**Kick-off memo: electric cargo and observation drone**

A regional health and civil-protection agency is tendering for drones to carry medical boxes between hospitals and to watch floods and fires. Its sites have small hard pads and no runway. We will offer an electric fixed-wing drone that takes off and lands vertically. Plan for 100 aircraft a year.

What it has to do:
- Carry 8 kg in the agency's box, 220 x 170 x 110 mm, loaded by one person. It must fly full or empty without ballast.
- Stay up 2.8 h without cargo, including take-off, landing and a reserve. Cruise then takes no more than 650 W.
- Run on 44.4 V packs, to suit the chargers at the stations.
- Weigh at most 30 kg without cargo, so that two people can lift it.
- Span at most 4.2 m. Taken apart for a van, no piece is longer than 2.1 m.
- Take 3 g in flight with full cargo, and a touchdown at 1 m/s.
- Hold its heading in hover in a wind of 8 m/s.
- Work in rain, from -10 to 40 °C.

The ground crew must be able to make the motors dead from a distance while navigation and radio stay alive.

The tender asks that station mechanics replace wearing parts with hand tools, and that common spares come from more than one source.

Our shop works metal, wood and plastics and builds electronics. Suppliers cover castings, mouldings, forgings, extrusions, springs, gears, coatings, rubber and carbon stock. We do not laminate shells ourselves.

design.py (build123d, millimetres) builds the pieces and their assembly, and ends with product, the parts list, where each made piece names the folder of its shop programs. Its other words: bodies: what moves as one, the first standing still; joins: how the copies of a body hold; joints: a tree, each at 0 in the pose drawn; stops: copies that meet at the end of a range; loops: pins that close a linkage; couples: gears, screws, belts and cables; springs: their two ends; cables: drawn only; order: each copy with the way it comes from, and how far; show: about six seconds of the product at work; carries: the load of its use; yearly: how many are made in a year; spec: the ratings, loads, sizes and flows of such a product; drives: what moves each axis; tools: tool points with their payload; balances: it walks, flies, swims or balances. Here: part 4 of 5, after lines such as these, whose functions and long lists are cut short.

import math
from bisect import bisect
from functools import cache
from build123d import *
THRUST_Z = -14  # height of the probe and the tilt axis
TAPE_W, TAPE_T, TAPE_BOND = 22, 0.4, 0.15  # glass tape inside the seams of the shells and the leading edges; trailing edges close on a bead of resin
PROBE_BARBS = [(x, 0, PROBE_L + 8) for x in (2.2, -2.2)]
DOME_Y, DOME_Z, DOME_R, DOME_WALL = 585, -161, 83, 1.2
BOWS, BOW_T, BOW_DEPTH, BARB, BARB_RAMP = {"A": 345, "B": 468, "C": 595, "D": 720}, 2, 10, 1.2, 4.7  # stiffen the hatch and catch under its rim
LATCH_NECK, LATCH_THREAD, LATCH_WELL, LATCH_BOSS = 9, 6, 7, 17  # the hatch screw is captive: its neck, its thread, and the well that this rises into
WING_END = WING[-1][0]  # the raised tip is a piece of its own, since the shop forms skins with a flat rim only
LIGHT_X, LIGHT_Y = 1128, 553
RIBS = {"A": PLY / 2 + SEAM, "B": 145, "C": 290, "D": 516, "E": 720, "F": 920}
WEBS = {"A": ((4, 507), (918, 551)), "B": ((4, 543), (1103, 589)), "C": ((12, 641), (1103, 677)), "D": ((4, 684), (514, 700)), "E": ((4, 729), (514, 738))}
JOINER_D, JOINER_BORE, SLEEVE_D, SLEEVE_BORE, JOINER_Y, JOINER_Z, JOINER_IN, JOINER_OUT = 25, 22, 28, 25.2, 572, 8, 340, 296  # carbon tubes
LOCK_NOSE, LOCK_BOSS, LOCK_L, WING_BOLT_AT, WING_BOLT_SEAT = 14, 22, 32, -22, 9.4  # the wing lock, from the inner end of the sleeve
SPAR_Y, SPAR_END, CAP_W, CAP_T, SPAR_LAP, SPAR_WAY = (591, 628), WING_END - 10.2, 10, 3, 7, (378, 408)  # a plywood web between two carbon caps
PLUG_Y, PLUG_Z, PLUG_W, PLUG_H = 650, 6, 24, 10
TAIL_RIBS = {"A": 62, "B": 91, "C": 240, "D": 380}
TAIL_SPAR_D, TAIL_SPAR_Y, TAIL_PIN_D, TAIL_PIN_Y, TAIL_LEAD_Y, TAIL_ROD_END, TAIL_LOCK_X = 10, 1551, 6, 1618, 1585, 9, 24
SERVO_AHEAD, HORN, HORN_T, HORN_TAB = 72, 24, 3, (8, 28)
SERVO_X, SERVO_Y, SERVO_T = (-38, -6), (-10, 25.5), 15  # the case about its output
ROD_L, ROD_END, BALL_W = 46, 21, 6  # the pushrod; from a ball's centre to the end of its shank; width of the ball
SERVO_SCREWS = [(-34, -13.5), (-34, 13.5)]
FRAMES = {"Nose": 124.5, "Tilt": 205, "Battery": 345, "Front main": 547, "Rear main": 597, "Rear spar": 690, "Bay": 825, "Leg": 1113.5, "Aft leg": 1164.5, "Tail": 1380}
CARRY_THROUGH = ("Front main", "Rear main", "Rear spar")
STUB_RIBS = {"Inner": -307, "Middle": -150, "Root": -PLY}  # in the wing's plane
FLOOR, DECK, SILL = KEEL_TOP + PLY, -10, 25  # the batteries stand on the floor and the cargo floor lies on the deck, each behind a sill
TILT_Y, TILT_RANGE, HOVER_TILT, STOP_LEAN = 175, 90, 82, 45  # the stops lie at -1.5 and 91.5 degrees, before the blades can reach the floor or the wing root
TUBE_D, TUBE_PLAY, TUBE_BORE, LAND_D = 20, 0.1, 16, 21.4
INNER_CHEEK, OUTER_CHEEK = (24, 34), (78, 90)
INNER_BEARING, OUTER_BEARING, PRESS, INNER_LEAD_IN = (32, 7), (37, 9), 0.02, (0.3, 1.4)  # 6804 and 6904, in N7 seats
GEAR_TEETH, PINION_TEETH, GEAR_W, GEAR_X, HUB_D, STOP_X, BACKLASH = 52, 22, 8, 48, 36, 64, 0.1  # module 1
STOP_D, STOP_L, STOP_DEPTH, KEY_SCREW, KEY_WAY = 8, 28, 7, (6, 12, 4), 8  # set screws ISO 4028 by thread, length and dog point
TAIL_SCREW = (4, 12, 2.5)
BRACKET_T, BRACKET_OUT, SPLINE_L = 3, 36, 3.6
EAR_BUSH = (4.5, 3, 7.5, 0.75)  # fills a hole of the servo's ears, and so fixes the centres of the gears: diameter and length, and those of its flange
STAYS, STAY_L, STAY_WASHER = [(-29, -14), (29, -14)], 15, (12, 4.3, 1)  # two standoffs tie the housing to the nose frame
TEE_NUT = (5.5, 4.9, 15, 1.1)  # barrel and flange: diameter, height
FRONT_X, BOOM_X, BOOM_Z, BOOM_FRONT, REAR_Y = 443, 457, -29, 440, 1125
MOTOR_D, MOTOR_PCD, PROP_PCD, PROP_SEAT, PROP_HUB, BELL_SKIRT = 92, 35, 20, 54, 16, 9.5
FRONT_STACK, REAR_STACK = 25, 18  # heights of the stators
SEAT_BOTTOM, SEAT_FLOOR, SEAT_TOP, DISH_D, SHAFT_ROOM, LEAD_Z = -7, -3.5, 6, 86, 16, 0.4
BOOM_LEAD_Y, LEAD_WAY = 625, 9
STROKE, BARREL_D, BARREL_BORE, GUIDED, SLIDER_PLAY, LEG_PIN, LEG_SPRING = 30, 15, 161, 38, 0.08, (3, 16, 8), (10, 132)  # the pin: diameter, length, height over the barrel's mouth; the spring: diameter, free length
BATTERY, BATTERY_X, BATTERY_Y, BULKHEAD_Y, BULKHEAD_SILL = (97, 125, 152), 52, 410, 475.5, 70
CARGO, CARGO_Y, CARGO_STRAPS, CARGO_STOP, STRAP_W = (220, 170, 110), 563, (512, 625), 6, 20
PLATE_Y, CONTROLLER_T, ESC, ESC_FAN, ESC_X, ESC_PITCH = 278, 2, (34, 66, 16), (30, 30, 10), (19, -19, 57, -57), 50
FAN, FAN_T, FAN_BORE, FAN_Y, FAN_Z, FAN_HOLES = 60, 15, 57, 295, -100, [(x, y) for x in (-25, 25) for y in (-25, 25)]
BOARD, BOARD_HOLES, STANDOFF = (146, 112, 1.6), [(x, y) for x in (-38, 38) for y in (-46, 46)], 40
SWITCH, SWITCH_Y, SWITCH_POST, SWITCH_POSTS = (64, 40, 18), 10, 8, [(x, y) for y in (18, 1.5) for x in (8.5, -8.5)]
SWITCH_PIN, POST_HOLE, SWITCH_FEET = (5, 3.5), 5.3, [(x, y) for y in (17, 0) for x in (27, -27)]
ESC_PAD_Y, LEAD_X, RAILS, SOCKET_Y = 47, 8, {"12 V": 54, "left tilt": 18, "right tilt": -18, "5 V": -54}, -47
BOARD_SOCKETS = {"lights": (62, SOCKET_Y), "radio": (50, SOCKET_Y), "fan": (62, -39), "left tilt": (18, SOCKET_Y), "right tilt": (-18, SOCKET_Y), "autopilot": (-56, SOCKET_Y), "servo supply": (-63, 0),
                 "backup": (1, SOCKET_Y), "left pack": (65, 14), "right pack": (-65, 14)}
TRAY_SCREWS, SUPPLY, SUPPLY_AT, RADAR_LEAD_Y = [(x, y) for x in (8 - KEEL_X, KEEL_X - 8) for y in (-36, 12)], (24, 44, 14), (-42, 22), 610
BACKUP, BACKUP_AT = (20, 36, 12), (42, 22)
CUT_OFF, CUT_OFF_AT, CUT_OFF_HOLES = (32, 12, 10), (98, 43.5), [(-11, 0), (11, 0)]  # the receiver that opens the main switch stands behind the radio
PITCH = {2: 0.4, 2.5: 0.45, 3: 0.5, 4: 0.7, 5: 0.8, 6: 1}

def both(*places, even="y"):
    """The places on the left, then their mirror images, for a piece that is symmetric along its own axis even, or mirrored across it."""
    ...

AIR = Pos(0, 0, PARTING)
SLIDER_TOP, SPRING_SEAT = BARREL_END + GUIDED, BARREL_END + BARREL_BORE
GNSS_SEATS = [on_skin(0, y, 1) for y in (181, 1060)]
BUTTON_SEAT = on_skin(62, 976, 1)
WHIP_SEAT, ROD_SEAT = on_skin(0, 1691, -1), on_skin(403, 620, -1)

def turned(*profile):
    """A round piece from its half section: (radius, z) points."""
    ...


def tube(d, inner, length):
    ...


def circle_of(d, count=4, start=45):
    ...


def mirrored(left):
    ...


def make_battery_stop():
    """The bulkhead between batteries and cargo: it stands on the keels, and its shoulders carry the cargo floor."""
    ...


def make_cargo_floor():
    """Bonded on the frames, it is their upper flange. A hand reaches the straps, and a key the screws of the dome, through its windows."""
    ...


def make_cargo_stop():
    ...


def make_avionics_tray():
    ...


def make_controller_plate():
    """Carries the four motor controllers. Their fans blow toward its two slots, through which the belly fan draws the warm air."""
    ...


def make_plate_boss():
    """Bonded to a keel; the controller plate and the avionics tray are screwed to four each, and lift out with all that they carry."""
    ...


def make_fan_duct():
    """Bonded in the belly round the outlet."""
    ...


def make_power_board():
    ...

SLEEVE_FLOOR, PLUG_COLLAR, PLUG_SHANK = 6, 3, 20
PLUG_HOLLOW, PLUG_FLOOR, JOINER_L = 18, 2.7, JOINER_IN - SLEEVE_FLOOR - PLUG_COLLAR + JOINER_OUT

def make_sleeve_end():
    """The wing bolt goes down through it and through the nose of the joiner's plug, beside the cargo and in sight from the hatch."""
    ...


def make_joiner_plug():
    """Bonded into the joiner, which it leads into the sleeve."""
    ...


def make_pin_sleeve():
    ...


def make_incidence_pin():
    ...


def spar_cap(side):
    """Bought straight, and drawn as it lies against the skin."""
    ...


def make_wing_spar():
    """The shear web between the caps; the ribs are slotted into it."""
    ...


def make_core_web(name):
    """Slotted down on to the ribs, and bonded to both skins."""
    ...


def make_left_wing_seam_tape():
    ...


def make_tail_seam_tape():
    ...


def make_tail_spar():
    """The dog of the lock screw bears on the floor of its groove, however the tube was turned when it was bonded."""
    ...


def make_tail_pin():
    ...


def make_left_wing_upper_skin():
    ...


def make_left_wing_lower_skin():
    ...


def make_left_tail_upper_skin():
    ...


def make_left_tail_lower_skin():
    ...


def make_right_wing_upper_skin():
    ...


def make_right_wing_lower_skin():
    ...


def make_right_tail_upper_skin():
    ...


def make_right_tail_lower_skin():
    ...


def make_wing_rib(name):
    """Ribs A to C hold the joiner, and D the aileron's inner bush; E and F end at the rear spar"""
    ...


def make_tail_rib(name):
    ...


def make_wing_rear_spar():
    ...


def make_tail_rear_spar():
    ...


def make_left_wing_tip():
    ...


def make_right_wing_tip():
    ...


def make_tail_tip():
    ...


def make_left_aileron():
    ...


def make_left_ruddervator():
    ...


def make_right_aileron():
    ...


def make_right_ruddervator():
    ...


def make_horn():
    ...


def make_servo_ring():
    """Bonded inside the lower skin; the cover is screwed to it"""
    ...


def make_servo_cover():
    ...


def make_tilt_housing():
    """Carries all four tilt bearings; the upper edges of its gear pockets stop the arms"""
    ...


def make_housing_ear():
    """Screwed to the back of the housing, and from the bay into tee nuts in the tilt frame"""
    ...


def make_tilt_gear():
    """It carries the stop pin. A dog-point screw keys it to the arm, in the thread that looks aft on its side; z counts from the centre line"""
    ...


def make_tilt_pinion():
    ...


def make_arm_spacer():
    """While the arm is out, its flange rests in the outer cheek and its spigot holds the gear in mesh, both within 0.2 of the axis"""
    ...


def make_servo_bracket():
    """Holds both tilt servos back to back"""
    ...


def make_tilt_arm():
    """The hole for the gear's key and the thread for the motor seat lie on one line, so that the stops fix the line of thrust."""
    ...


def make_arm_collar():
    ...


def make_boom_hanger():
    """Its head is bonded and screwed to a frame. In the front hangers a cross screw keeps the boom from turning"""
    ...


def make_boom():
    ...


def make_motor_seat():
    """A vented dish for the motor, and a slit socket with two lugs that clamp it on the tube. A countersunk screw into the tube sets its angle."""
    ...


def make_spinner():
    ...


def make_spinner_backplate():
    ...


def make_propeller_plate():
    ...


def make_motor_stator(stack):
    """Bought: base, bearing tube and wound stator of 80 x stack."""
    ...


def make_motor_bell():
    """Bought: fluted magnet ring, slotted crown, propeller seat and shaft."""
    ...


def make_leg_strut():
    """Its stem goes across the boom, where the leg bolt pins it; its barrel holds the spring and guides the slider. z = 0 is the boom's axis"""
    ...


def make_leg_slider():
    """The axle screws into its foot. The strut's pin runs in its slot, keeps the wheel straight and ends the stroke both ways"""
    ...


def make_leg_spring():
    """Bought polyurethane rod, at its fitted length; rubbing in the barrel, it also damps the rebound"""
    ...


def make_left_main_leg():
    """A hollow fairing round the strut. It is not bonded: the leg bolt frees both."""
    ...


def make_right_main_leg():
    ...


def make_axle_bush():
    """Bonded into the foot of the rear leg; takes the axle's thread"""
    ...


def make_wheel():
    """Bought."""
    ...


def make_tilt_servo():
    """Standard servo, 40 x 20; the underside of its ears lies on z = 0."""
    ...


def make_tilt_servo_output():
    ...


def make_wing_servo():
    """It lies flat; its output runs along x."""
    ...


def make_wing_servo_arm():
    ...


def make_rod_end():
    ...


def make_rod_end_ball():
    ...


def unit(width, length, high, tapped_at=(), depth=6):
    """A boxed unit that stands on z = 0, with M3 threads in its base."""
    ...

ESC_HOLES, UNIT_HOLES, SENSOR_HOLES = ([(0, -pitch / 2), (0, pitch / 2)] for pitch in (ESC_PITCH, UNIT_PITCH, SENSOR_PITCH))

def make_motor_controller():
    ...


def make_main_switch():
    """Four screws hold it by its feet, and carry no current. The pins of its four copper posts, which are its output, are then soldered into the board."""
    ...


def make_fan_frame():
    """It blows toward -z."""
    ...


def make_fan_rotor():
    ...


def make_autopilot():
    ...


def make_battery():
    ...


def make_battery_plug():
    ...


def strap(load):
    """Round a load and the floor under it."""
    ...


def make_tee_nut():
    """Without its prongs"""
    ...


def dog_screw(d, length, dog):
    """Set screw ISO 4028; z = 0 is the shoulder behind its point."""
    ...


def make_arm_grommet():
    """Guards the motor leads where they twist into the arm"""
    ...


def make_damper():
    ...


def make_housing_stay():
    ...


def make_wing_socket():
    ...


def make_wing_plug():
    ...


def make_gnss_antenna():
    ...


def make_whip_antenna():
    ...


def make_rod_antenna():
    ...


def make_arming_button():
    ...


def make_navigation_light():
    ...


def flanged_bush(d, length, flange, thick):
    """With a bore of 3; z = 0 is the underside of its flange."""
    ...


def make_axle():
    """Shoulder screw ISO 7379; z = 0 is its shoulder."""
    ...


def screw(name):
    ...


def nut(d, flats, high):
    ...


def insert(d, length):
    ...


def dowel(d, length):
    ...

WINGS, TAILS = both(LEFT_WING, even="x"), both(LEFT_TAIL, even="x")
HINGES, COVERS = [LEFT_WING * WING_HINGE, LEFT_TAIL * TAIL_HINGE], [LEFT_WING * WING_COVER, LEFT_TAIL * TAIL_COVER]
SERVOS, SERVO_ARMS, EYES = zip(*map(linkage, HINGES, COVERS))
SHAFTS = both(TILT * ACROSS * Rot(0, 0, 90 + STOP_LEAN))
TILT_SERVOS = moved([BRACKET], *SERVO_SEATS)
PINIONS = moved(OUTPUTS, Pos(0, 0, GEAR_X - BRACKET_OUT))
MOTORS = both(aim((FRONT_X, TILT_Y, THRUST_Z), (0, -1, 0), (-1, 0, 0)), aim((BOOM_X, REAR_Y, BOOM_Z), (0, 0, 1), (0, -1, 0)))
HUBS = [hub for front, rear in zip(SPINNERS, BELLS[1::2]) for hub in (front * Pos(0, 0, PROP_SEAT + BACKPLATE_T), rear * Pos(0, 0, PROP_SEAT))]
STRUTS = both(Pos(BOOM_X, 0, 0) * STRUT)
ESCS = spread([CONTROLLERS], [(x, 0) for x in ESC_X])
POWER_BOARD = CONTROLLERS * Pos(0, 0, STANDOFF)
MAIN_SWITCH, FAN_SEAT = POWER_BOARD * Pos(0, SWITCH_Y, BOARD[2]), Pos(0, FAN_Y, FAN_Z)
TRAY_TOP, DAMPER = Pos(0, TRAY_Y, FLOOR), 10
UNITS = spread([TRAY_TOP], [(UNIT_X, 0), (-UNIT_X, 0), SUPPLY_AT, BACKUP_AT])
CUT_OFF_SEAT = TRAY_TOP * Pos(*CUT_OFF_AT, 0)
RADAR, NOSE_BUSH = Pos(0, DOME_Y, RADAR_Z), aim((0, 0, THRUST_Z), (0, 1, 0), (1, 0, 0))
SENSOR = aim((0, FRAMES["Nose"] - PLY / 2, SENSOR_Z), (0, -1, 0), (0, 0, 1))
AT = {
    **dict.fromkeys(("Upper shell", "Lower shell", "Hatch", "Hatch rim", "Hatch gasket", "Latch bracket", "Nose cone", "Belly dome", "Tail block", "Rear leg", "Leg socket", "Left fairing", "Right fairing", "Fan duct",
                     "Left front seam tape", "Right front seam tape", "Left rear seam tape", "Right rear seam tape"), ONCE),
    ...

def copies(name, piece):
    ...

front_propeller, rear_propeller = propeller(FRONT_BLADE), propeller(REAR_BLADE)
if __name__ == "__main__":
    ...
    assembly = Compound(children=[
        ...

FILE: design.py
        *copies("Battery stop", make_battery_stop()),  # Battery stop
        *copies("Cargo floor", make_cargo_floor()),  # Cargo floor
        *copies("Cargo stop", make_cargo_stop()),  # Cargo stop
        *copies("Avionics tray", make_avionics_tray()),  # Avionics tray
        *copies("Damper", make_damper()),  # Damper
        *copies("Damper screw", screw("ISO7380 M3x6")),  # Damper screw, thread lock
        *copies("Tray screw", screw("ISO7380 M3x8")),  # Tray screw, thread lock
        *copies("Autopilot", make_autopilot()),  # Autopilot
        *copies("Autopilot screw", screw("ISO7380 M3x6")),  # Autopilot screw, thread lock
        *copies("Radio", unit(50, 72, 22, UNIT_HOLES)),  # Radio
        *copies("GNSS receiver", unit(48, 64, 14, UNIT_HOLES)),  # GNSS receiver
        *copies("Servo supply", unit(*SUPPLY, SENSOR_HOLES)),  # Servo supply
        *copies("Backup regulator", unit(*BACKUP, SENSOR_HOLES)),  # Backup regulator
        *copies("Cut-off receiver", unit(*CUT_OFF, CUT_OFF_HOLES)),  # Cut-off receiver
        *copies("Controller plate", make_controller_plate()),  # Controller plate
        *copies("Plate boss", make_plate_boss()),  # Plate boss
        *copies("Plate insert", insert(3, 5)),  # Plate insert
        *copies("Plate screw", screw("ISO7380 M3x8")),  # Plate screw, thread lock
        *copies("Fan duct", make_fan_duct()),  # Fan duct
        *copies("Fan insert", insert(4, 6)),  # Fan insert
        *copies("Fan frame", make_fan_frame()),  # Fan frame
        *copies("Fan rotor", make_fan_rotor()),  # Fan rotor
        *copies("Fan screw", screw("ISO7380 M4x20")),  # Fan screw, nylon patch
        *copies("Front motor controller", make_motor_controller()),  # Front motor controller
        *copies("Motor controller", make_motor_controller()),  # Motor controller
        *copies("Controller screw", screw("ISO7380 M3x6")),  # Controller screw, thread lock
        *copies("Standoff", nut(3, 5.5, STANDOFF)),  # Standoff
        *copies("Power board", make_power_board()),  # Power board
        *copies("Board screw", screw("ISO7380 M3x6")),  # Board screw, thread lock
        *copies("Main switch", make_main_switch()),  # Main switch
        *copies("Switch screw", screw("ISO7380 M3x8")),  # Switch screw, thread lock
        *copies("Battery", make_battery()),  # Battery
        *copies("Battery plug", make_battery_plug()),  # Battery plug
        *copies("Battery strap", strap(BATTERY)),  # Battery strap
        *copies("Cargo strap", strap(CARGO)),  # Cargo strap
        *copies("GNSS antenna", make_gnss_antenna()),  # GNSS antenna
        *copies("Whip antenna", make_whip_antenna()),  # Whip antenna
        *copies("Rod antenna", make_rod_antenna()),  # Rod antenna
        *copies("Antenna nut", nut(6, 10, 3)),  # Antenna nut
        *copies("Arming button", make_arming_button()),  # Arming button
        *copies("Button nut", nut(12, 14, 2)),  # Button nut
        *copies("Tilt housing", make_tilt_housing()),  # Tilt housing
        *copies("Housing ear", make_housing_ear()),  # Housing ear
        *copies("Tee nut", make_tee_nut()),  # Tee nut
        *copies("Frame screw", screw("ISO7380 M4x10")),  # Frame screw, thread lock
        *copies("Housing screw", screw("ISO7380 M4x10")),  # Housing screw, thread lock
        *copies("Housing stay", make_housing_stay()),  # Housing stay
        *copies("Stay washer", tube(*STAY_WASHER)),  # Stay washer
        *copies("Stay screw", screw("ISO7380 M4x12")),  # Stay screw, thread lock
        *copies("Inner bearing outer ring", tube(INNER_BEARING[0], 24.3, INNER_BEARING[1])),  # Inner bearing outer ring
        *copies("Inner bearing inner ring", tube(23.8, TUBE_D, INNER_BEARING[1])),  # Inner bearing inner ring
        *copies("Outer bearing outer ring", tube(OUTER_BEARING[0], 25.7, OUTER_BEARING[1])),  # Outer bearing outer ring
        *copies("Outer bearing inner ring", tube(25.2, TUBE_D, OUTER_BEARING[1])),  # Outer bearing inner ring
        *copies("Retaining washer", tube(9, 3.2, 0.8)),  # Retaining washer
        *copies("Retaining screw", screw("ISO7380 M3x8")),  # Retaining screw, thread lock
        *copies("Tilt gear", make_tilt_gear()),  # Tilt gear
        *copies("Arm spacer", make_arm_spacer()),  # Arm spacer
        *copies("Tilt arm", make_tilt_arm()),  # Tilt arm
        *copies("Arm grommet", make_arm_grommet()),  # Arm grommet
        *copies("Key screw", dog_screw(*KEY_SCREW)),  # Key screw, thread lock
        *copies("Stop pin", dowel(STOP_D, STOP_L)),  # Stop pin
        *copies("Servo bracket", make_servo_bracket()),  # Servo bracket
        *copies("Servo bracket screw", screw("ISO4762 M3x8")),  # Servo bracket screw, thread lock
        *copies("Tilt servo", make_tilt_servo()),  # Tilt servo
        *copies("Tilt servo output", make_tilt_servo_output()),  # Tilt servo output
        *copies("Servo ear bush", flanged_bush(*EAR_BUSH)),  # Servo ear bush
        *copies("Tilt servo screw", screw("ISO4762 M3x6")),  # Tilt servo screw, thread lock
        *copies("Tilt pinion", make_tilt_pinion()),  # Tilt pinion
        *copies("Pinion washer", tube(7, 3.2, 0.5)),  # Pinion washer
        *copies("Pinion screw", screw("ISO7380 M3x6")),  # Pinion screw, thread lock
        *copies("Arm collar", make_arm_collar()),  # Arm collar
        *copies("Collar screw", screw("ISO4762 M3x14")),  # Collar screw, thread lock
        *copies("Motor seat", make_motor_seat()),  # Motor seat
        *copies("Lead bush", tube(LEAD_WAY, 8, 12)),  # Lead bush
        *copies("Front motor stator", make_motor_stator(FRONT_STACK)),  # Front motor stator
        *copies("Front motor bell", make_motor_bell()),  # Front motor bell
        *copies("Motor stator", make_motor_stator(REAR_STACK)),  # Motor stator
        *copies("Motor bell", make_motor_bell()),  # Motor bell
        *copies("Motor screw", screw("ISO7380 M4x8")),  # Motor screw, thread lock
        *copies("Seat screw", screw("ISO4762 M3x14")),  # Seat screw, thread lock
        *copies("Seat lock screw", screw("ISO10642 M3x6")),  # Seat lock screw, thread lock
        *copies("Left front propeller", front_propeller),  # Left front propeller
        *copies("Left rear propeller", mirrored(rear_propeller)),  # Left rear propeller
        *copies("Right front propeller", mirrored(front_propeller)),  # Right front propeller
        *copies("Right rear propeller", rear_propeller),  # Right rear propeller
        *copies("Propeller plate", make_propeller_plate()),  # Propeller plate
        *copies("Propeller screw", screw("ISO10642 M3x30")),  # Propeller screw, thread lock
        *copies("Spinner", make_spinner()),  # Spinner
        *copies("Spinner backplate", make_spinner_backplate()),  # Spinner backplate
        *copies("Spinner screw", screw("ISO7380 M2.5x6")),  # Spinner screw, thread lock
        *copies("Boom", make_boom()),  # Boom
        *copies("Boom hanger", make_boom_hanger()),  # Boom hanger
        *copies("Hanger screw", screw("ISO7380 M4x12")),  # Hanger screw, thread lock
        *copies("Boom screw", screw("ISO4762 M4x16")),  # Boom screw, thread lock
        *copies("Boom cross screw", screw("ISO4762 M4x30")),  # Boom cross screw, thread lock
        *copies("Left main leg", make_left_main_leg()),  # Left main leg
        *copies("Right main leg", make_right_main_leg()),  # Right main leg
        *copies("Leg strut", make_leg_strut()),  # Leg strut
        *copies("Leg spring", make_leg_spring()),  # Leg spring
        *copies("Leg slider", make_leg_slider()),  # Leg slider
        *copies("Leg pin", dowel(*LEG_PIN[:2])),  # Leg pin
        *copies("Leg bolt", screw("ISO4762 M3x30")),  # Leg bolt
        *copies("Leg nut", nut(3, 5.5, 4)),  # Leg nut
        *copies("Rear leg insert", insert(4, 6)),  # Rear leg insert
        *copies("Rear leg screw", screw("ISO4762 M4x50")),  # Rear leg screw, thread lock
        *copies("Axle", make_axle()),  # Axle, thread lock
        *copies("Axle bush", make_axle_bush()),  # Axle bush
        *copies("Wheel", make_wheel()),  # Wheel
        *copies("Joiner sleeve", tube(SLEEVE_D, SLEEVE_BORE, JOINER_IN)),  # Joiner sleeve
        *copies("Sleeve end", make_sleeve_end()),  # Sleeve end
        *copies("Wing joiner", tube(JOINER_D, JOINER_BORE, JOINER_L)),  # Wing joiner
        *copies("Joiner plug", make_joiner_plug()),  # Joiner plug
        *copies("Wing bolt", screw("ISO4762 M6x20")),  # Wing bolt, nylon patch
        *copies("Pin sleeve", make_pin_sleeve()),  # Pin sleeve
        *copies("Incidence pin", make_incidence_pin()),  # Incidence pin
        *copies("Wing socket", make_wing_socket()),  # Wing socket
        *copies("Wing plug", make_wing_plug()),  # Wing plug
        *copies("Wing spar", make_wing_spar()),  # Wing spar
        *copies("Upper spar cap", spar_cap(1)),  # Upper spar cap
        *copies("Lower spar cap", spar_cap(-1)),  # Lower spar cap
        *copies("Wing rib A", make_wing_rib("A")),  # Wing rib A
        *copies("Wing rib B", make_wing_rib("B")),  # Wing rib B
        *copies("Wing rib C", make_wing_rib("C")),  # Wing rib C
        *copies("Wing rib D", make_wing_rib("D")),  # Wing rib D
        *copies("Wing rib E", make_wing_rib("E")),  # Wing rib E
        *copies("Wing rib F", make_wing_rib("F")),  # Wing rib F
        *copies("Core web A", make_core_web("A")),  # Core web A
        *copies("Core web B", make_core_web("B")),  # Core web B
        *copies("Core web C", make_core_web("C")),  # Core web C
        *copies("Core web D", make_core_web("D")),  # Core web D
        *copies("Core web E", make_core_web("E")),  # Core web E
        *copies("Wing rear spar", make_wing_rear_spar()),  # Wing rear spar
        *copies("Left wing upper skin", make_left_wing_upper_skin()),  # Left wing upper skin
        *copies("Left wing lower skin", make_left_wing_lower_skin()),  # Left wing lower skin
        *copies("Left wing seam tape", make_left_wing_seam_tape()),  # Left wing seam tape
        *copies("Left wing tip", make_left_wing_tip()),  # Left wing tip
        *copies("Left aileron", make_left_aileron()),  # Left aileron
        *copies("Right wing upper skin", make_right_wing_upper_skin()),  # Right wing upper skin
        *copies("Right wing lower skin", make_right_wing_lower_skin()),  # Right wing lower skin
        *copies("Right wing seam tape", mirrored(make_left_wing_seam_tape())),  # Right wing seam tape
        *copies("Right wing tip", make_right_wing_tip()),  # Right wing tip
        *copies("Right aileron", make_right_aileron()),  # Right aileron
        *copies("Red navigation light", make_navigation_light()),  # Red navigation light
        *copies("Green navigation light", make_navigation_light()),  # Green navigation light
        *copies("Left tail upper skin", make_left_tail_upper_skin()),  # Left tail upper skin
        *copies("Left tail lower skin", make_left_tail_lower_skin()),  # Left tail lower skin
        *copies("Left ruddervator", make_left_ruddervator()),  # Left ruddervator
        *copies("Right tail upper skin", make_right_tail_upper_skin()),  # Right tail upper skin
        *copies("Right tail lower skin", make_right_tail_lower_skin()),  # Right tail lower skin
        *copies("Right ruddervator", make_right_ruddervator()),  # Right ruddervator
        *copies("Tail tip", make_tail_tip()),  # Tail tip
        *copies("Tail seam tape", make_tail_seam_tape()),  # Tail seam tape
        *copies("Tail rib A", make_tail_rib("A")),  # Tail rib A
        *copies("Tail rib B", make_tail_rib("B")),  # Tail rib B
        *copies("Tail rib C", make_tail_rib("C")),  # Tail rib C
        *copies("Tail rib D", make_tail_rib("D")),  # Tail rib D
        *copies("Tail rear spar", make_tail_rear_spar()),  # Tail rear spar
        *copies("Tail spar", make_tail_spar()),  # Tail spar
        *copies("Tail pin", make_tail_pin()),  # Tail pin
        *copies("Tail lock insert", insert(4, 6)),  # Tail lock insert
        *copies("Tail lock screw", dog_screw(*TAIL_SCREW)),  # Tail lock screw, nylon patch
        *copies("Hinge bush", flanged_bush(4.5, 5, 7.5, 0.75)),  # Hinge bush
        *copies("Hinge pin", dowel(3, 20)),  # Hinge pin
        *copies("Horn", make_horn()),  # Horn
        *copies("Servo ring", make_servo_ring()),  # Servo ring
        *copies("Servo cover", make_servo_cover()),  # Servo cover
        *copies("Cover screw", screw("ISO7045 M2x4")),  # Cover screw, nylon patch
        *copies("Surface servo", make_wing_servo()),  # Surface servo
        *copies("Surface servo arm", make_wing_servo_arm()),  # Surface servo arm
        *copies("Surface servo screw", screw("ISO7045 M2x6")),  # Surface servo screw, thread lock
        *copies("Rod end", make_rod_end()),  # Rod end
        *copies("Rod end ball", make_rod_end_ball()),  # Rod end ball
        *copies("Pushrod", turned((0, 0), (1.5, 0), (1.5, -ROD_L), (0, -ROD_L))),  # Pushrod
        *copies("Jam nut", nut(3, 5.5, 1.5)),  # Jam nut
        *copies("Link screw", screw("ISO7380 M3x10")),  # Link screw, thread lock
    ])


# ---------------------------------------------------------------- Pieces

PAINT, BLACK, BRIGHT, ANODISED = "#d4d7e2 paint", "#26262a paint", "polished aluminium", "#26262a anodised"
ALUMINIUM, SHEET = "aluminium 6061-T6", "aluminium 5052-H32"
HANDS = ("Left", "Right")
handed = lambda *names: [f"{hand} {name}" for hand in HANDS for name in names]
HATCH_BOWS, CORE_WEBS = [f"Hatch bow {name}" for name in BOWS], [f"Core web {name}" for name in WEBS]
MADE = [
    ("ASA", PAINT, ["Upper shell", "Lower shell", "Hatch", *handed("wing upper skin", "wing lower skin", "tail upper skin", "tail lower skin")]),
    ("ASA", "light grey plastic", ["Hatch rim", *HATCH_BOWS]),
    ("foam", "white foam", CORE_WEBS),
    ("PA12", PAINT, ["Nose cone", "Belly dome", "Tail tip", *handed("wing tip")]),
    ("PA12", BLACK, ["Rear leg", *handed("main leg", "fairing")]),
    ("PA12", "white plastic", ["Hatch tongue", "Latch bracket", "Tail block", "Leg socket", "Plate boss", "Fan duct"]),
    ("spruce", PAINT, handed("aileron", "ruddervator")),
    ("plywood", "birch", [*(f"{name} frame" for name in FRAMES), *(f"{name} rib" for name in STUB_RIBS), *(f"Wing rib {name}" for name in RIBS), *(f"Tail rib {name}" for name in TAIL_RIBS),
                          "Frame doubler", "Keel", "Battery floor", "Battery stop", "Cargo floor", "Cargo stop", "Avionics tray", "Wing spar", "Wing rear spar", "Tail rear spar"]),
    (SHEET, "aluminium", ["Controller plate", "Servo bracket", "Housing ear", "Hook plate", "Servo ring"]),
    (SHEET, PAINT, ["Horn", "Servo cover"]),
    (ALUMINIUM, "aluminium", ["Tilt housing", "Arm spacer", "Sleeve end", "Joiner plug", "Pin sleeve", "Spinner backplate", "Axle bush"]),
    (ALUMINIUM, BRIGHT, ["Nose bush", "Motor seat", "Spinner"]),
    (ALUMINIUM, BLACK, ["Arm collar", "Boom hanger", "Propeller plate"]),
    ("aluminium 7075-T6", ANODISED, ["Tilt arm", "Boom", "Leg slider"]),
    ("aluminium 7075-T6", "aluminium", ["Leg strut", "Incidence pin", "Tail spar", "Tail pin", "Tilt gear"]),
    ("steel C45", "blackened steel", ["Tilt pinion"]),
    ("FR4", "green", ["Power board"]),
]
STANDARD = {
    "ISO7380 M2.5x6": ["Spinner screw"], "ISO7380 M2.5x12": ["Tongue screw"], "ISO7380 M3x6": ["Autopilot screw", "Damper screw", "Controller screw", "Board screw", "Pinion screw"],
    "ISO7380 M3x8": ["Dome screw", "Nose screw", "Sensor screw", "Radar screw", "Tray screw", "Plate screw", "Retaining screw", "Switch screw"], "ISO7380 M3x10": ["Link screw"],
    "ISO7380 M4x8": ["Latch bracket screw", "Motor screw"], "ISO7380 M4x10": ["Housing screw", "Frame screw"], "ISO7380 M4x12": ["Stay screw", "Hanger screw"], "ISO7380 M4x20": ["Fan screw"],
    "ISO4762 M3x6": ["Tilt servo screw"], "ISO4762 M3x8": ["Servo bracket screw"], "ISO4762 M3x14": ["Collar screw", "Seat screw"], "ISO4762 M3x30": ["Leg bolt"], "ISO4762 M4x16": ["Boom screw"],
    "ISO4762 M4x30": ["Boom cross screw"], "ISO4762 M4x50": ["Rear leg screw"], "ISO4762 M6x20": ["Wing bolt"], "ISO10642 M3x6": ["Seat lock screw"], "ISO10642 M3x30": ["Propeller screw"],
    "ISO7045 M2x6": ["Surface servo screw"], "ISO7045 M2x4": ["Cover screw"], "ISO10511 M3": ["Leg nut"], "ISO4035 M3": ["Jam nut"],
    "ISO4035 M6x0.75": ["Antenna nut"], "ISO7089 M3": ["Pinion washer"], "ISO4026 M3x8": ["Probe screw"], "INSERT M3x5": ["Nose insert", "Dome insert", "Radar insert", "Plate insert"],
    "INSERT M4x6": ["Bracket insert", "Rear leg insert", "Tail lock insert", "Fan insert"], "INSERT M5x8": ["Latch insert"], "ISO2338 3x20": ["Hinge pin"], "ISO2338 3x16": ["Leg pin"], f"ROD M3x{ROD_L}": ["Pushrod"],
    "BEARING 6804": ["Inner bearing outer ring", "Inner bearing inner ring"],
}
# The rotors shake everything, so every screw is locked. Liquid thread lock cracks ASA and ABS and serves only once: screws that touch them or come out in the field have a patch.
PATCHED = ("Tongue screw", "Latch bracket screw", "Hatch screw", "Dome screw", "Sensor screw", "Radar screw", "Tail lock screw", "Cover screw", "Fan screw", "Wing bolt")


def called(name):
    return name + (", nylon patch" if name in PATCHED else ", thread lock" if name.endswith((" screw", "Axle")) else "")


def threads(d, start, end, points=((0, 0),), male=False, pitch=None):
    return [{"male": male, "d": d, "pitch": pitch or PITCH[d], "from": [*p, start], "to": [*p, end]} for p in points]


def bought(name, material, finish, grams, *tapped):
    return {"bought": name, "material": material, "finish": finish, "grams": grams, **({"threads": [t for group in tapped for t in group]} if tapped else {})}


FRONT_MOTOR = "brushless outrunner motor 8025, 220 KV, 44.4 V, 4200 W, sensorless"
MOTOR = "brushless outrunner motor 8018, 160 KV, 44.4 V, 2800 W, sensorless"
BELLY_FAN = "axial fan 60 x 60 x 15, 12 V, 28 m3/h"
TILT_SERVO = "standard servo, brushless, steel gears, 270 deg, magnetic encoder, 8 V, 3.2 N m"
SURFACE_SERVO = "wing servo 15 mm, metal gears, potentiometer, 8 V, 2 N m"
ROD_END_M3 = "female rod end M3, right-hand, bore 3, 2.4 kN"
BEARING_6904 = "ball bearing 6904-2RS, 20 x 37 x 9"
ANTENNA_THREAD = threads(6, 0, -9, male=True, pitch=0.75)
STATOR_THREADS, BELL_THREADS = threads(4, SEAT_FLOOR, SEAT_FLOOR + 7, circle_of(MOTOR_PCD)), threads(3, PROP_SEAT, PROP_SEAT - 13, circle_of(PROP_PCD))
UNITS_AS_SOLD = {
    "Front motor stator": bought(FRONT_MOTOR, "steel", "#3a2a22 paint", 370, STATOR_THREADS),
    "Front motor bell": bought(FRONT_MOTOR, "aluminium", BRIGHT, 250, BELL_THREADS),
    "Motor stator": bought(MOTOR, "steel", "#3a2a22 paint", 270, STATOR_THREADS),
    "Motor bell": bought(MOTOR, "aluminium", BRIGHT, 210, BELL_THREADS),
    **{f"{name} propeller": bought(f"carbon propeller {size}, {way}", "carbon fibre", "#333331 plastic", grams) for name, size, way, grams in (
        ("Left front", "22.5 x 13", "CCW", 70), ("Right front", "22.5 x 13", "CW", 70), ("Left rear", "25.5 x 9", "CW", 80), ("Right rear", "25.5 x 9", "CCW", 80))},
    "Front motor controller": bought("electronic speed controller (ESC) 150 A, 6-14S, with fan", "aluminium", BLACK, 125, threads(3, 0, 6, ESC_HOLES)),
    "Motor controller": bought("electronic speed controller (ESC) 120 A, 6-14S, with fan", "aluminium", BLACK, 110, threads(3, 0, 6, ESC_HOLES)),
    "Main switch": bought("solid-state battery switch for two packs, 60 V, 200 A lasting, 400 A peak, both ways, latching, precharge, remote button, off input, CAN, solder posts", "tinned copper", BLACK, 110,
                          threads(3, 0, SWITCH_POST, [(x, y - SWITCH_Y) for x, y in SWITCH_FEET])),
    "Backup regulator": bought("step-down regulator 14S to 5.2 V, 3 A", "aluminium", BLACK, 14, threads(3, 0, 6, SENSOR_HOLES)),
    "Cut-off receiver": bought("coded radio receiver 434 MHz, -105 dBm, built-in aerial, switched output, 5 V 0.1 W, with hand transmitter 10 mW", "ABS", "black plastic", 8, threads(3, 0, 6, CUT_OFF_HOLES)),
    "Servo supply": bought("servo regulator (BEC) 14S to 8 V, 20 A, four fused outputs", "aluminium", BLACK, 35, threads(3, 0, 6, SENSOR_HOLES)),
    "Fan frame": bought(BELLY_FAN, "pbt, glass-filled", "black plastic", 24.4),
    "Fan rotor": bought(BELLY_FAN, "pbt, glass-filled, on a steel ring magnet", "dark grey plastic", 16.8),
    "Wing joiner": bought(f"carbon tube {JOINER_D} x {JOINER_BORE}, ground, cut to {JOINER_L}", "carbon fibre", "#333331 plastic", 107),
    "Joiner sleeve": bought(f"carbon tube {SLEEVE_D} x {SLEEVE_BORE}, sleeve for a {JOINER_D} joiner, cut to {JOINER_IN}", "carbon fibre", "#333331 plastic", 62),
    **dict.fromkeys(("Upper spar cap", "Lower spar cap"), bought(f"pultruded carbon strip {CAP_W} x {CAP_T}, cut to {SPAR_END:.0f}", "carbon fibre", "#333331 plastic", 51)),
    **{name: bought(f"woven glass tape {TAPE_W} wide, 280 g/m2, laid in epoxy", "glass fibre", "#d9d9c4 plastic", grams) for grams, names in (
        (7, handed("front seam tape")), (11, handed("rear seam tape")), (16, handed("wing seam tape")), (7, ["Tail seam tape"])) for name in names},
    "Tilt servo": bought(TILT_SERVO, "aluminium", BLACK, 70),
    "Tilt servo output": bought(TILT_SERVO, "steel", "steel", 2.2, threads(3, 12 + SPLINE_L - 0.2, 4.5 + SPLINE_L)),
    "Surface servo": bought(SURFACE_SERVO, "aluminium", BLACK, 36, threads(2, -SERVO_T / 2, SERVO_T / 2, [(x, y + sum(SERVO_Y) / 2) for x, y in SERVO_SCREWS])),
    "Surface servo arm": bought(SURFACE_SERVO, "aluminium", "aluminium", 3, [{"male": False, "d": 3, "pitch": 0.5, "from": [0, 0, -HORN], "to": [-HORN_T, 0, -HORN]}]),
    "Rod end": bought(ROD_END_M3, "steel", "zinc steel", 4.5, threads(3, -ROD_END, 10 - ROD_END)),
    "Rod end ball": bought(ROD_END_M3, "steel", "steel", 1.5),
    "Lead bush": bought("silicone sleeving, bore 8, wall 0.5, cut to 12", "silicone", "black rubber", 0.2),
    "Arm grommet": bought("rubber cable bush for a 16 mm bore, 11 inside", "rubber", "black rubber", 1.2),
    "Key screw": bought("set screw with dog point M6 x 12, ISO 4028, 45H", "alloy steel", "blackened steel", 1.6, threads(6, 0, 9, male=True)),
    "Tail lock screw": bought("set screw with dog point M4 x 12, ISO 4028, A2", "stainless steel 304", "stainless steel", 0.8, threads(4, 0, 10, male=True)),
    "Tee nut": bought("tee nut M4 x 6, four prongs, steel", "mild steel", "zinc steel", 1.9, threads(4, -TEE_NUT[1], TEE_NUT[3])),
    "Stay washer": bought("large or penny washer ISO7093 M4, 12 x 1", "steel", "zinc steel", 0.8),
    "Hinge bush": bought("flanged plain bush 3 x 4.5 x 5, flange 7.5, brass", "brass", "brass", 0.5),
    "Servo ear bush": bought("flanged plain bush 3 x 4.5 x 3, flange 7.5, brass", "brass", "brass", 0.4),
    "Outer bearing outer ring": bought(BEARING_6904, "bearing steel 100Cr6", "steel", 24),
    "Outer bearing inner ring": bought(BEARING_6904, "bearing steel 100Cr6", "steel", 13),
    "Retaining washer": bought("large or penny washer ISO7093 M3, 9 x 0.8", "steel", "zinc steel", 0.35),
    "Standoff": bought("hexagon standoff M3 x 40, female-female", "aluminium", "aluminium", 2.6, threads(3, 0, 10), threads(3, STANDOFF, STANDOFF - 10)),
    "Housing stay": bought("male-female hexagon standoff M4 x 15 + 8, 7 across flats, brass", "brass", "brass", 5.41, threads(4, -1.05, -8, male=True), threads(4, STAY_L, STAY_L - 8)),
    "Stop pin": bought("hardened dowel pin 8 m6 x 28, steel, ISO 8734", "hardened steel, 60 HRC", "ground steel", 11),
    "Damper": bought("silicone gel mount 10 x 10, 2 N/mm, M3 female at both ends", "silicone", "black rubber", 2, threads(3, 0, 4.2), threads(3, DAMPER, DAMPER - 4.2)),
    "Wheel": bought("wheel 60 x 20, rubber tyre on a nylon hub, plain bore 8", "PA6", "black rubber", 32),
    "Leg spring": bought(f"polyurethane spring rod {LEG_SPRING[0]}, 90 Shore A, free length {LEG_SPRING[1]}, 18.6 N/mm", "polyurethane rubber", "red rubber", 12),
    "Axle": bought("shoulder screw 8 x 20, M6, ISO 7379, 12.9", "alloy steel 12.9", "blackened steel", 15, threads(6, 0, -11, male=True)),
    "Hatch screw": bought("captive wing screw M5 x 15, flat grip, 6 of thread", "aluminium", "aluminium", 7, threads(5, -LATCH_NECK, -LATCH_NECK - LATCH_THREAD, male=True)),
    "Battery": bought("lithium-ion battery 12S, 44.4 V 22 Ah, with common-port protection board, 150 A fuse, thermistor and QS8 socket", "ABS", "#2c3a55 plastic", 4300),
    "Hatch gasket": bought("self-adhesive soft EPDM foam tape 6 x 1.5, 4 kPa", "foam", "black foam", 3),
    "Battery plug": bought("QS8 anti-spark plug, 110 A lasting, 300 A peak", "PA6", "black plastic", 25),
    **dict.fromkeys(("Battery strap", "Cargo strap"), {**bought("hook-and-loop strap 20 x 800, with a self-adhesive patch", "webbing", "black fabric", 16), "flexible": True}),
    "Autopilot": bought("autopilot with three inertial units, barometer and compass, 5 V 3 W", "aluminium", "#e0701e paint", 110),
    "Radio": bought("telemetry and control radio, 50 km, 12 V 8 W", "aluminium", BLACK, 95, threads(3, 0, 6, UNIT_HOLES)),
    "GNSS receiver": bought("dual-antenna RTK GNSS receiver, 5 V 1 W", "aluminium", BLACK, 50, threads(3, 0, 6, UNIT_HOLES)),
    "Radar altimeter": bought("radar altimeter 24 GHz, 5 V 2 W", "ABS", "black plastic", 90),
    "Airspeed sensor": bought("airspeed sensor, differential pressure, 5 V", "ABS", "black plastic", 8, threads(3, 0, 6, SENSOR_HOLES)),
    "Pitot probe": bought("pitot-static probe 8 x 130", "aluminium", "aluminium", 16),
    "GNSS antenna": bought("helical GNSS antenna 30 x 60, bulkhead M6 x 0.75", "ABS", "#26262a plastic", 25, ANTENNA_THREAD),
    "Whip antenna": bought("whip antenna 900 MHz, bulkhead M6 x 0.75", "TPU", "#26262a plastic", 22, ANTENNA_THREAD),
    "Rod antenna": bought("rod antenna 2.4 GHz, bulkhead M6 x 0.75", "TPU", "#26262a plastic", 12, ANTENNA_THREAD),
    "Arming button": bought("momentary push button, lit, M12, 12 V, for the battery switch", "stainless steel 304", "stainless steel", 8, threads(12, 0, -14, male=True, pitch=0.75)),
    "Button nut": bought("panel nut M12 x 0.75", "brass", "nickel", 1, threads(12, 0, 2, pitch=0.75)),
    "Red navigation light": bought("LED navigation light, red, 12 V 1 W", "PC", "#b01c18 plastic", 6),
    "Green navigation light": bought("LED navigation light, green, 12 V 1 W", "PC", "#1f8a2e plastic", 6),
    "Wing socket": bought("wing connector, 6-pin keyed socket, 10 A", "PA6", "green plastic", 4),
    "Wing plug": bought("wing connector, 6-pin keyed plug, 10 A", "PA6", "green plastic", 4),
}
PIECES = {**{name: {"folder": name.lower().replace(" ", "_"), "material": material, "finish": finish} for material, finish, names in MADE for name in names},
          **{called(name): {"bought": standard} for standard, names in STANDARD.items() for name in names}, **{called(name): sold for name, sold in UNITS_AS_SOLD.items()}}
PIECES["Joiner plug"]["threads"] = [{"male": False, "d": 6, "pitch": PITCH[6], "from": [0, LOCK_NOSE / 2, WING_BOLT_AT - SLEEVE_FLOOR], "to": [0, -LOCK_NOSE / 2, WING_BOLT_AT - SLEEVE_FLOOR]}]


def share(k, of, *names):
    """The copies of these pieces that belong to the k-th of so many like places."""
    return [f"{called(name)}-{n + 1}" for name in names for n in range(k * len(AT[name]) // of, (k + 1) * len(AT[name]) // of)]


def every(*names):
    return share(0, 1, *names)


def pairs(how, firsts, seconds):
    return [[a, b, how] for a, b in zip(firsts, seconds)]


def glued(firsts, seconds):
    return [[a, b, "glue"] for a in firsts for b in seconds]


# ---------------------------------------------------------------- Motion

def spot(place):
    return [round(v, 3) for v in (AIR * place).position]


def way(place, direction=(0, 0, 1)):
    return [round(v, 6) for v in (place * Pos(direction)).position - place.position]


def hinge(name, on, place, axis, travel=None):
    return {"name": name, "type": "hinge", "on": on, "moves": name, "at": spot(place), "axis": axis, **({"range": travel} if travel else {})}


ROTORS = ("left front rotor", "left rear rotor", "right front rotor", "right rear rotor")
SURFACES = ("left aileron", "left ruddervator", "right aileron", "right ruddervator")
TILTS, SLIDERS, WHEELS = ("left tilt", "right tilt"), ("left leg", "right leg"), ("left wheel", "right wheel", "rear wheel")
SPIN, THROW, TILT_RATIO = (1, -1, -1, 1), (20, 25, 20, 25), GEAR_TEETH / PINION_TEETH
BODIES, JOINTS, STOPS, SPRINGS, LOOPS, COUPLES, DRIVES = {"airframe": every("Lower shell")}, [], [], [], [], [], []
MOTOR_PARTS = [share(k // 2, 2, *(("Motor stator", "Motor bell") if k % 2 else ("Front motor stator", "Front motor bell"))) for k in range(4)]
for k, name in enumerate(TILTS):
    BODIES[name] = [*share(k, 2, "Tilt arm", "Arm grommet", "Tilt gear", "Key screw", "Stop pin", "Arm spacer", "Inner bearing inner ring", "Outer bearing inner ring", "Arm collar", "Collar screw", "Front motor stator"),
                    *share(2 * k, 4, "Motor seat", "Lead bush", "Motor screw", "Seat screw", "Seat lock screw")]
    BODIES[name + " pinion"] = share(k, 2, "Tilt pinion", "Tilt servo output", "Pinion washer", "Pinion screw")
    JOINTS += [hinge(name, "airframe", SHAFTS[k] * Pos(0, 0, OUTER_CHEEK[0]), [-1, 0, 0], [0, TILT_RANGE]), hinge(name + " pinion", "airframe", PINIONS[k], [-1, 0, 0])]
    COUPLES.append({"follows": name + " pinion", "drive": name, "ratio": -TILT_RATIO, "between": share(k, 2, "Tilt pinion", "Tilt gear")})
    DRIVES.append({"joint": name, "by": share(k, 2, "Tilt servo", "Tilt servo output"), "rated": 2.5, "peak": 7, "speed": 190})
for k, name in enumerate(ROTORS):
    front = k % 2 == 0
    BODIES[name] = every(name.capitalize().replace("rotor", "propeller")) + MOTOR_PARTS[k][1:] + share(k, 4, "Propeller plate", "Propeller screw") + front * share(k // 2, 2, "Spinner", "Spinner backplate", "Spinner screw")
    JOINTS.append(hinge(name, TILTS[k // 2] if front else "airframe", HUBS[k], way(MOTORS[k], (0, 0, SPIN[k]))))
    DRIVES.append({"joint": name, "by": MOTOR_PARTS[k], **({"rated": 3.6, "peak": 6.3, "speed": 41400} if front else {"rated": 2.6, "peak": 5, "speed": 36000})})
for k, name in enumerate(SURFACES):
    line, arm, (near, far) = both(*HINGES, even="x")[k], AT["Surface servo arm"][k], AT["Rod end"][2 * k:2 * k + 2]
    axis = way(line, (1, 0, 0))
    BODIES[name] = every(name.capitalize()) + share(k, 4, "Horn", "Hinge pin") + share(2 * k + 1, 8, "Link screw", "Rod end ball")
    BODIES[name + " servo"] = share(k, 4, "Surface servo arm") + share(2 * k, 8, "Link screw", "Rod end ball")
    BODIES[name + " pushrod"] = share(k, 4, "Pushrod", "Rod end", "Jam nut")
    JOINTS += [hinge(name, "airframe", line, axis, [-THROW[k], THROW[k]]), hinge(name + " servo", "airframe", arm, axis), hinge(name + " pushrod", name, far, axis)]
    LOOPS.append({"between": [name + " pushrod", name + " servo"], "at": spot(near), "axis": axis})
    DRIVES.append({"joint": name, "by": share(k, 4, "Surface servo", "Surface servo arm"), "rated": 0.7, "peak": 2, "speed": 400})
for k, name in enumerate(SLIDERS):
    BODIES[name] = share(k, 2, "Leg slider") + share(k, 3, "Axle")
    foot, seat = (spot(STRUTS[k] * Pos(0, 0, z)) for z in (SLIDER_TOP, SPRING_SEAT))
    JOINTS.append({"name": name, "type": "slide", "on": "airframe", "moves": name, "at": foot, "axis": way(STRUTS[k]), "range": [0, STROKE]})
    STOPS += [{"joint": name, "at": at, "between": share(k, 2, "Leg slider", "Leg pin")} for at in (0, STROKE)]
    SPRINGS.append({"copy": share(k, 2, "Leg spring")[0], "from": ["airframe", seat], "to": [name, foot]})
for k, (name, on) in enumerate(zip(WHEELS, (*SLIDERS, "airframe"))):
    BODIES[name] = share(k, 3, "Wheel")
    JOINTS.append(hinge(name, on, AT["Wheel"][k], [1, 0, 0]))
BODIES["fan"] = every("Fan rotor")
JOINTS.append(hinge("fan", "airframe", FAN_SEAT, [0, 0, 1]))

SHELLS, RINGS = every("Upper shell", "Lower shell"), [f"{name} frame" for name in FRAMES if name != "Battery"]
MAIN_FRAMES = [f"{name} frame" for name in CARRY_THROUGH]
JOINS = [
    *glued(SHELLS[:1], SHELLS[1:]), *glued(SHELLS, every(*handed("front seam tape", "rear seam tape"))), *glued(SHELLS[1:], every("Battery frame", "Fan duct", *handed("fairing"))),
    *glued(SHELLS, every(*RINGS, "Inner rib", "Middle rib", "Root rib", "Tail block")), *glued(every("Hatch rim"), every("Upper shell", "Hatch gasket")),
    *glued(every(*HATCH_BOWS), every("Hatch")), *([bow, "Hatch rim-1", "snap"] for bow in every(*HATCH_BOWS)),

    *glued(every("Frame doubler"), [*SHELLS, "Front main frame-1"]), *pairs("glue", every("Frame doubler"), every("Root rib")),
    *glued(every("Keel"), every("Lower shell", "Tilt frame", "Battery frame", *MAIN_FRAMES, "Bay frame", "Battery floor")),
    *glued(every(*MAIN_FRAMES), every("Inner rib", "Middle rib", "Root rib", "Cargo floor")),
    *pairs("glue", every("Plate boss"), 2 * ["Keel-2", "Keel-2", "Keel-1", "Keel-1"]), *pairs("glue", every("Boom hanger"), 2 * every("Front main frame", "Rear spar frame")),
    *glued(every("Leg socket"), every("Leg frame", "Aft leg frame", "Lower shell")), *glued(every("Battery floor"), every("Battery frame", "Battery stop")),
    *glued(every("Cargo floor"), every("Battery stop", "Cargo stop")), *glued(every("Nose bush"), every("Nose cone")), *glued(every("Nose frame"), every("Stay washer")[:2]),
    *([nut, "Tilt frame-1", "press"] for nut in every("Tee nut")),
    *([insert, f"{host}-1", "press"] for host, names in (("Nose cone", ["Nose insert"]), ("Belly dome", ["Dome insert", "Radar insert"]), ("Tail block", ["Tail lock insert"]), ("Leg socket", ["Rear leg insert"]),
                                                         ("Latch bracket", ["Bracket insert", "Latch insert"]), ("Fan duct", ["Fan insert"])) for insert in every(*names)), *pairs("press", every("Plate insert"), every("Plate boss")),
    *glued(every("Axle bush"), every("Rear leg")), *pairs("press", every("Lead bush", "Arm grommet"), every("Motor seat", "Tilt arm")),
    *pairs("press", every("Stop pin", "Leg pin"), every("Tilt gear", "Leg strut")), *pairs("clamp", every("Arm collar"), every("Tilt arm")),
    *([ring, "Tilt housing-1", "press"] for ring in every("Inner bearing outer ring", "Outer bearing outer ring")),
    *pairs("glue", every("Outer bearing inner ring"), every("Tilt arm")),  # a weak bearing compound against fretting; the arm still pulls out once its key screw is undone
    *pairs("clamp", every("Motor seat"), ["Tilt arm-1", "Boom-1", "Tilt arm-2", "Boom-2"]), *pairs("clamp", every("Boom hanger"), ["Boom-1", "Boom-1", "Boom-2", "Boom-2"]),
    *pairs("glue", every("Horn"), [f"{name.capitalize()}-1" for name in SURFACES]), *pairs("glue", every("Battery strap", "Cargo strap"), 2 * every("Battery floor") + 2 * every("Cargo floor")),
    *pairs("tie", every("Battery strap"), every("Battery")), *pairs("press", every("Battery plug"), every("Battery")),
    *pairs("solder", every("Main switch"), every("Power board")),
]
for k, hand in enumerate(HANDS):
    mine = lambda *names: share(k, 2, *names)
    wing_skins, tail_skins = (every(f"{hand} {panel} upper skin", f"{hand} {panel} lower skin") for panel in ("wing", "tail"))
    wing_ribs, tail_ribs = mine(*(f"Wing rib {name}" for name in RIBS)), mine(*(f"Tail rib {name}" for name in TAIL_RIBS))
    wing_tip, caps = every(f"{hand} wing tip"), mine("Upper spar cap", "Lower spar cap")
    JOINS += [
        *glued(mine("Joiner sleeve"), mine("Inner rib", "Middle rib", "Root rib", "Sleeve end")), *glued(mine("Pin sleeve"), mine("Middle rib", "Root rib")), *glued(mine("Wing socket"), mine("Root rib")),
        *glued(wing_skins[:1], wing_skins[1:]), *glued(wing_skins, wing_ribs + wing_tip + mine("Wing rear spar", *CORE_WEBS) + every(f"{hand} wing seam tape")),
        *pairs("glue", caps, wing_skins), *glued(mine("Wing spar"), caps + wing_ribs), *glued(caps, wing_ribs),
        *glued(mine("Wing joiner"), wing_ribs[:3] + mine("Joiner plug")), *glued(mine("Incidence pin"), wing_ribs[:2]), *glued(mine("Wing plug"), wing_ribs[:1]),
        *glued(wing_tip, every(("Red", "Green")[k] + " navigation light")),
        *glued(tail_skins[:1], tail_skins[1:]), *glued(tail_skins, tail_ribs + mine("Tail tip", "Tail rear spar", "Tail seam tape")), *glued(mine("Tail spar"), tail_ribs), *glued(mine("Tail pin"), tail_ribs[:2]),
        *pairs("glue", mine("Hinge bush"), [wing_ribs[3], *wing_tip, tail_ribs[1], *mine("Tail tip")]), *pairs("glue", mine("Servo ring"), [wing_skins[1], tail_skins[1]]),
        *glued(share(2 * k, 4, "Hinge pin"), every(f"{hand} aileron")), *glued(share(2 * k + 1, 4, "Hinge pin"), every(f"{hand} ruddervator")),
    ]


# ---------------------------------------------------------------- Cables

def lead(d, colour, *corners, ends_on="airframe"):
    """A cable that runs straight from corner to corner, in bends of up to six diameters; corners are points or places."""
    points = [(AIR * (p if isinstance(p, Location) else Pos(*p))).position for p in corners]
    legs = [b - a for a, b in zip(points, points[1:])]
    through = [(points[0], legs[0])]
    for k, (before, after) in enumerate(zip(legs, legs[1:])):
        reach = min(6 * d * math.tan(math.radians(before.get_angle(after)) / 2), before.length / (2 if k else 1), after.length / (2 if k < len(legs) - 2 else 1))
        through += [(points[k + 1] - before.normalized() * reach, before), (points[k + 1] + after.normalized() * reach, after)]
    through.append((points[-1], legs[-1]))
    through = [a for a, b in zip(through, through[1:]) if (a[0] - b[0]).length > 1] + through[-1:]
    bodies = ["airframe"] * (len(through) - 1) + [ends_on]
    return {"d": d, "finish": f"{colour} rubber", "through": [[body, [round(v, 2) for v in p], [round(v, 4) for v in heading.normalized()]] for body, (p, heading) in zip(bodies, through)]}


def out_of(place, x, y, z, heading, length):
    """The first two corners of a cable that leaves a unit square to its face."""
    return [place * Pos(x, y, z), place * Pos(Vector(x, y, z) + Vector(heading) * length)]


def socket(name, rise, aside=0):
    x, y = BOARD_SOCKETS[name]
    return out_of(POWER_BOARD, x + aside, y, BOARD[2], ABOVE, rise)


def stud(seat, rise, length=9):
    return out_of(seat, 0, 0, -length, BELOW, rise)[::-1]


def lane(x, z):
    """Beside the batteries and under the cargo floor, through the side windows of the frames."""
    return [(x, FRAMES["Battery"] - 25, z), (x, FRAMES["Rear main"] + 16, z)]


def port(place, x, y, z):
    """Through the last frame into the front of a unit on the tray."""
    end = (place * Pos(x, y, z)).position
    return [(end.X, FRAMES["Rear spar"] - 16, end.Z), tuple(end)]


ABOVE, BELOW, AHEAD, BEHIND = (0, 0, 1), (0, 0, -1), (0, -1, 0), (0, 1, 0)
OUTBOARD = ((1, 0, 0), (-1, 0, 0))
AUTOPILOT, (RADIO, RECEIVER, SERVO_SUPPLY, BACKUP_SUPPLY), SWITCH_TOP = AT["Autopilot"][0], UNITS, SWITCH_POST + SWITCH[2]
esc_front = lambda k, x, length: out_of(ESCS[k], x, -ESC[1] / 2, ESC[2] / 2, AHEAD, length)
CABLES = [
    lead(4, "black", *socket("autopilot", 30), (-100, 262, -10), *lane(-112, -48), *port(AUTOPILOT, -6, -36, 5)),
    lead(4, "red", *socket("servo supply", 22), (-88, 290, -8), *lane(-108, -57), *port(SERVO_SUPPLY, 0, -SUPPLY[1] / 2, 7)),
    lead(4, "red", *out_of(SERVO_SUPPLY, 0, 6, SUPPLY[2], ABOVE, 34), *out_of(AUTOPILOT, -10, 28, 18, ABOVE, 20)[::-1]),
    lead(3, "red", *socket("backup", 36), (92, 284, -4), *lane(107, -57), *port(BACKUP_SUPPLY, 0, -BACKUP[1] / 2, 6)),
    lead(3, "red", *out_of(BACKUP_SUPPLY, 0, 6, BACKUP[2], ABOVE, 36), *out_of(AUTOPILOT, 10, 28, 18, ABOVE, 20)[::-1]),
    lead(2, "red", *out_of(BACKUP_SUPPLY, 0, BACKUP[1] / 2, 5, BEHIND, 18), *out_of(CUT_OFF_SEAT, -8, CUT_OFF[1] / 2, 5, BEHIND, 8.5)[::-1]),
    lead(2, "grey", *out_of(MAIN_SWITCH, SWITCH[0] / 2, 12, SWITCH_TOP - 8, OUTBOARD[0], 52), *lane(104, -45), *out_of(CUT_OFF_SEAT, 6, 0, CUT_OFF[2], ABOVE, 15)[::-1]),
    lead(3, "grey", *out_of(MAIN_SWITCH, -SWITCH[0] / 2, -17, SWITCH_TOP - 8, OUTBOARD[1], 56), *lane(-114, -58), *port(AUTOPILOT, 7, -36, 9)),
    lead(3, "red", *socket("radio", 40), (102, 262, 0), *lane(113, -54), *port(RADIO, 8, -36, 9)),
    *(lead(1.6, colour, *socket("fan", 18, x), (42 + x, 212, -11), (42 + x, 212, -86), (20 + x, 236, FAN_Z + 8), (20 + x, FAN_Y - FAN / 2, FAN_Z + 8)) for colour, x in (("red", -1.25), ("black", 1.25))),
    lead(3, "grey", *out_of(TILT_SERVOS[0], -30.3, 0, -21, (-1, 0, 0), 12), *socket("left tilt", 30)[::-1]),
    lead(3, "grey", *out_of(TILT_SERVOS[1], 10.1, 0, -21, (1, 0, 0), 30), *socket("right tilt", 30)[::-1]),
    lead(3, "grey", AUTOPILOT * Pos(24, -20, 8), RADIO * Pos(-25, -20, DAMPER + 8)),
    lead(4, "grey", AUTOPILOT * Pos(-24, -20, 6), RECEIVER * Pos(24, -20, DAMPER + 1)),
    lead(3, "grey", RADAR * Pos(0, RADAR_LEAD_Y - DOME_Y, 20), (0, RADAR_LEAD_Y, FLOOR + DAMPER + 5), port(AUTOPILOT, 0, -36, 5)[1]),
    lead(3, "grey", *out_of(SENSOR, 0, -12.5, 12, ABOVE, 16), (12.5, 95, 42), (-50, 200, 58), (-112, 270, 10), *lane(-112, -42), *port(AUTOPILOT, -12, -36, 10)),
    *(lead(4, "white", *out_of(AT["Pitot probe"][0], *barb, ABOVE, 16), *out_of(SENSOR, 0, -2 * barb[0], 12, ABOVE, 16)[::-1]) for barb in PROBE_BARBS),
    lead(3, "grey", *out_of(ESCS[3], -ESC[0] / 2, 10, ESC[2] / 2, OUTBOARD[1], 14), *lane(-107, -51), *port(AUTOPILOT, -17, -36, 7)),
    *(lead(3, "grey", *esc_front(a, 9, 21), *esc_front(b, -9, 21)[::-1]) for a, b in ((3, 1), (1, 0), (0, 2))),
    lead(2.8, "black", *stud(GNSS_SEATS[0], 22)[::-1], (-60, 226, 70), (-120, 270, 14), *lane(-117, -42), *port(RECEIVER, -12, -32, 8)),
    lead(2.8, "black", *out_of(RECEIVER, 12, 32, 9, BEHIND, 16), (-60, 840, -30), (-30, 900, 30), *stud(GNSS_SEATS[1], 30)),
    lead(3, "grey", *out_of(MAIN_SWITCH, SWITCH[0] / 2, -12, SWITCH_TOP - 8, OUTBOARD[0], 60), *lane(112, -42), (112, 786, -42), (62, 870, 30), *stud(BUTTON_SEAT, 20, 14)),
    lead(2.8, "black", *out_of(RADIO, -16, 36, 16, BEHIND, 16), (30, 900, -10), (0, 1080, 30), (0, 1380, 18), (0, 1530, 17), (0, 1660, 17), *stud(WHIP_SEAT, 18)),
    lead(2.8, "black", *out_of(RADIO, 18, -36, 16, AHEAD, 46), (190, 666, -20), (340, 636, 3), (380, 634, 0), *stud(ROD_SEAT, 10.5)),
]
for k, s in enumerate((1, -1)):
    wing, tail = lambda *p: WINGS[k] * Pos(s * p[0], *p[1:]), lambda *p: TAILS[k] * Pos(s * p[0], *p[1:])
    plug, servos = AT["Battery plug"][k], [[both(*SERVOS, even="x")[2 * k + n] * Pos(s * (SERVO_X[0] - x), y, 0) for x in (14, 0)] for n, y in enumerate((20, 8))]
    CABLES.append(lead(2.4, "red", *out_of(plug, s * 14, -10, 12, AHEAD, 20), *socket(HANDS[k].lower() + " pack", plug.position.Z + 12 - MAIN_SWITCH.position.Z)[::-1]))
    for colour, side in (("red", 1), ("black", -1)):
        rise = plug.position.Z + 12 - MAIN_SWITCH.position.Z - SWITCH_TOP
        CABLES.append(lead(6, colour, *out_of(plug, side * 6, -10, 12, AHEAD, 20), *out_of(MAIN_SWITCH, s * 16 + side * 6, 0, SWITCH_TOP, ABOVE, rise)[::-1]))
        CABLES += [lead(4.5, colour, *out_of(ESCS[n], -side * LEAD_X, ESC[1] / 2, ESC[2] / 2, BEHIND, ESC_PAD_Y - ESC[1] / 2), POWER_BOARD * Pos(ESC_X[n] - side * LEAD_X, ESC_PAD_Y, 0)) for n in (k, k + 2)]
    front_motor, rear_motor = (motor * Pos(31, 0, LEAD_Z) for motor in MOTORS[2 * k:2 * k + 2])
    CABLES += [
        lead(7.6, "black", *esc_front(k, 0, 14), (s * 4.5, TILT_Y, -63), (s * 4.5, TILT_Y, THRUST_Z), front_motor, ends_on=TILTS[k]),
        lead(6.8, "black", *esc_front(k + 2, 0, 26), (s * 102, 219, -48), (s * 120, 320, -50), (s * 120, BOOM_LEAD_Y, -50), (s * 300, BOOM_LEAD_Y, 13.5), (s * BOOM_X, BOOM_LEAD_Y, 13.5),
             (s * BOOM_X, BOOM_LEAD_Y, BOOM_Z), rear_motor),
        lead(4, "grey", *out_of(AUTOPILOT, s * 20, -36, 14, AHEAD, 44), (s * 60, PLUG_Y + 6, -32), (s * 170, PLUG_Y + 6, -24), wing(-170, PLUG_Y + 6, PLUG_Z), wing(-16, PLUG_Y + 6, PLUG_Z)),
        lead(3, "red", *socket("lights", 46 + s * 4, s * 2), (s * 94, 262, 14), lane(s * 107, -41)[0], (s * 107, PLUG_Y - 6, -41), wing(-170, PLUG_Y - 6, PLUG_Z), wing(-16, PLUG_Y - 6, PLUG_Z)),
        lead(4, "grey", wing(10, PLUG_Y + 6, PLUG_Z), wing(RIBS["B"], 669, PLUG_Z), wing(RIBS["D"] + 10, 677, PLUG_Z), *servos[0]),
        lead(3, "red", wing(10, PLUG_Y - 2, PLUG_Z), wing(RIBS["B"], 661, PLUG_Z), wing(322, 666, SPAR_LAP), wing(419, 581, SPAR_LAP), wing(RIBS["D"], 585, 6), wing(RIBS["F"] + 10, 600, 6), wing(WING_END - 40, 613, 4),
             wing(LIGHT_X, 613, 4), wing(LIGHT_X, LIGHT_Y + 14, 2)),
        lead(4, "grey", *out_of(AUTOPILOT, s * 12, 36, 8, BEHIND, 54), (s * 14, 1080, 18), (s * 4, 1380, 10), (s * 3, 1564, 10), tail(17, TAIL_LEAD_Y, 0), tail(TAIL_RIBS["B"] + 10, TAIL_LEAD_Y, 0), *servos[1]),
    ]


# ---------------------------------------------------------------- Order of assembly

def put(copies, direction=None, travel=None, **words):
    return [{"put": copies, **({"from": list(direction), "travel": travel} if direction else {}), **words}]


def drive_in(copies, travel, sense=1):
    """Each copy comes in along its own z; those that come the same way share a step."""
    steps = {}
    for copy in copies:
        name, number = copy.rsplit("-", 1)
        steps.setdefault(tuple(way(AT[name.split(",")[0]][int(number) - 1], (0, 0, sense))), []).append(copy)
    return [step for direction, group in steps.items() for step in put(group, direction, travel)]


def group(name, steps, direction, travel, **words):
    """Built on the bench, then put in as one."""
    return [{"group": name, "steps": steps}, *put(["@" + name], direction, travel, **words)]


def from_hatch(aft):
    """The way of a piece that goes down through the hatch, and so far forward into the nose."""
    return [[0, aft, 0], [0, 0, 250]]
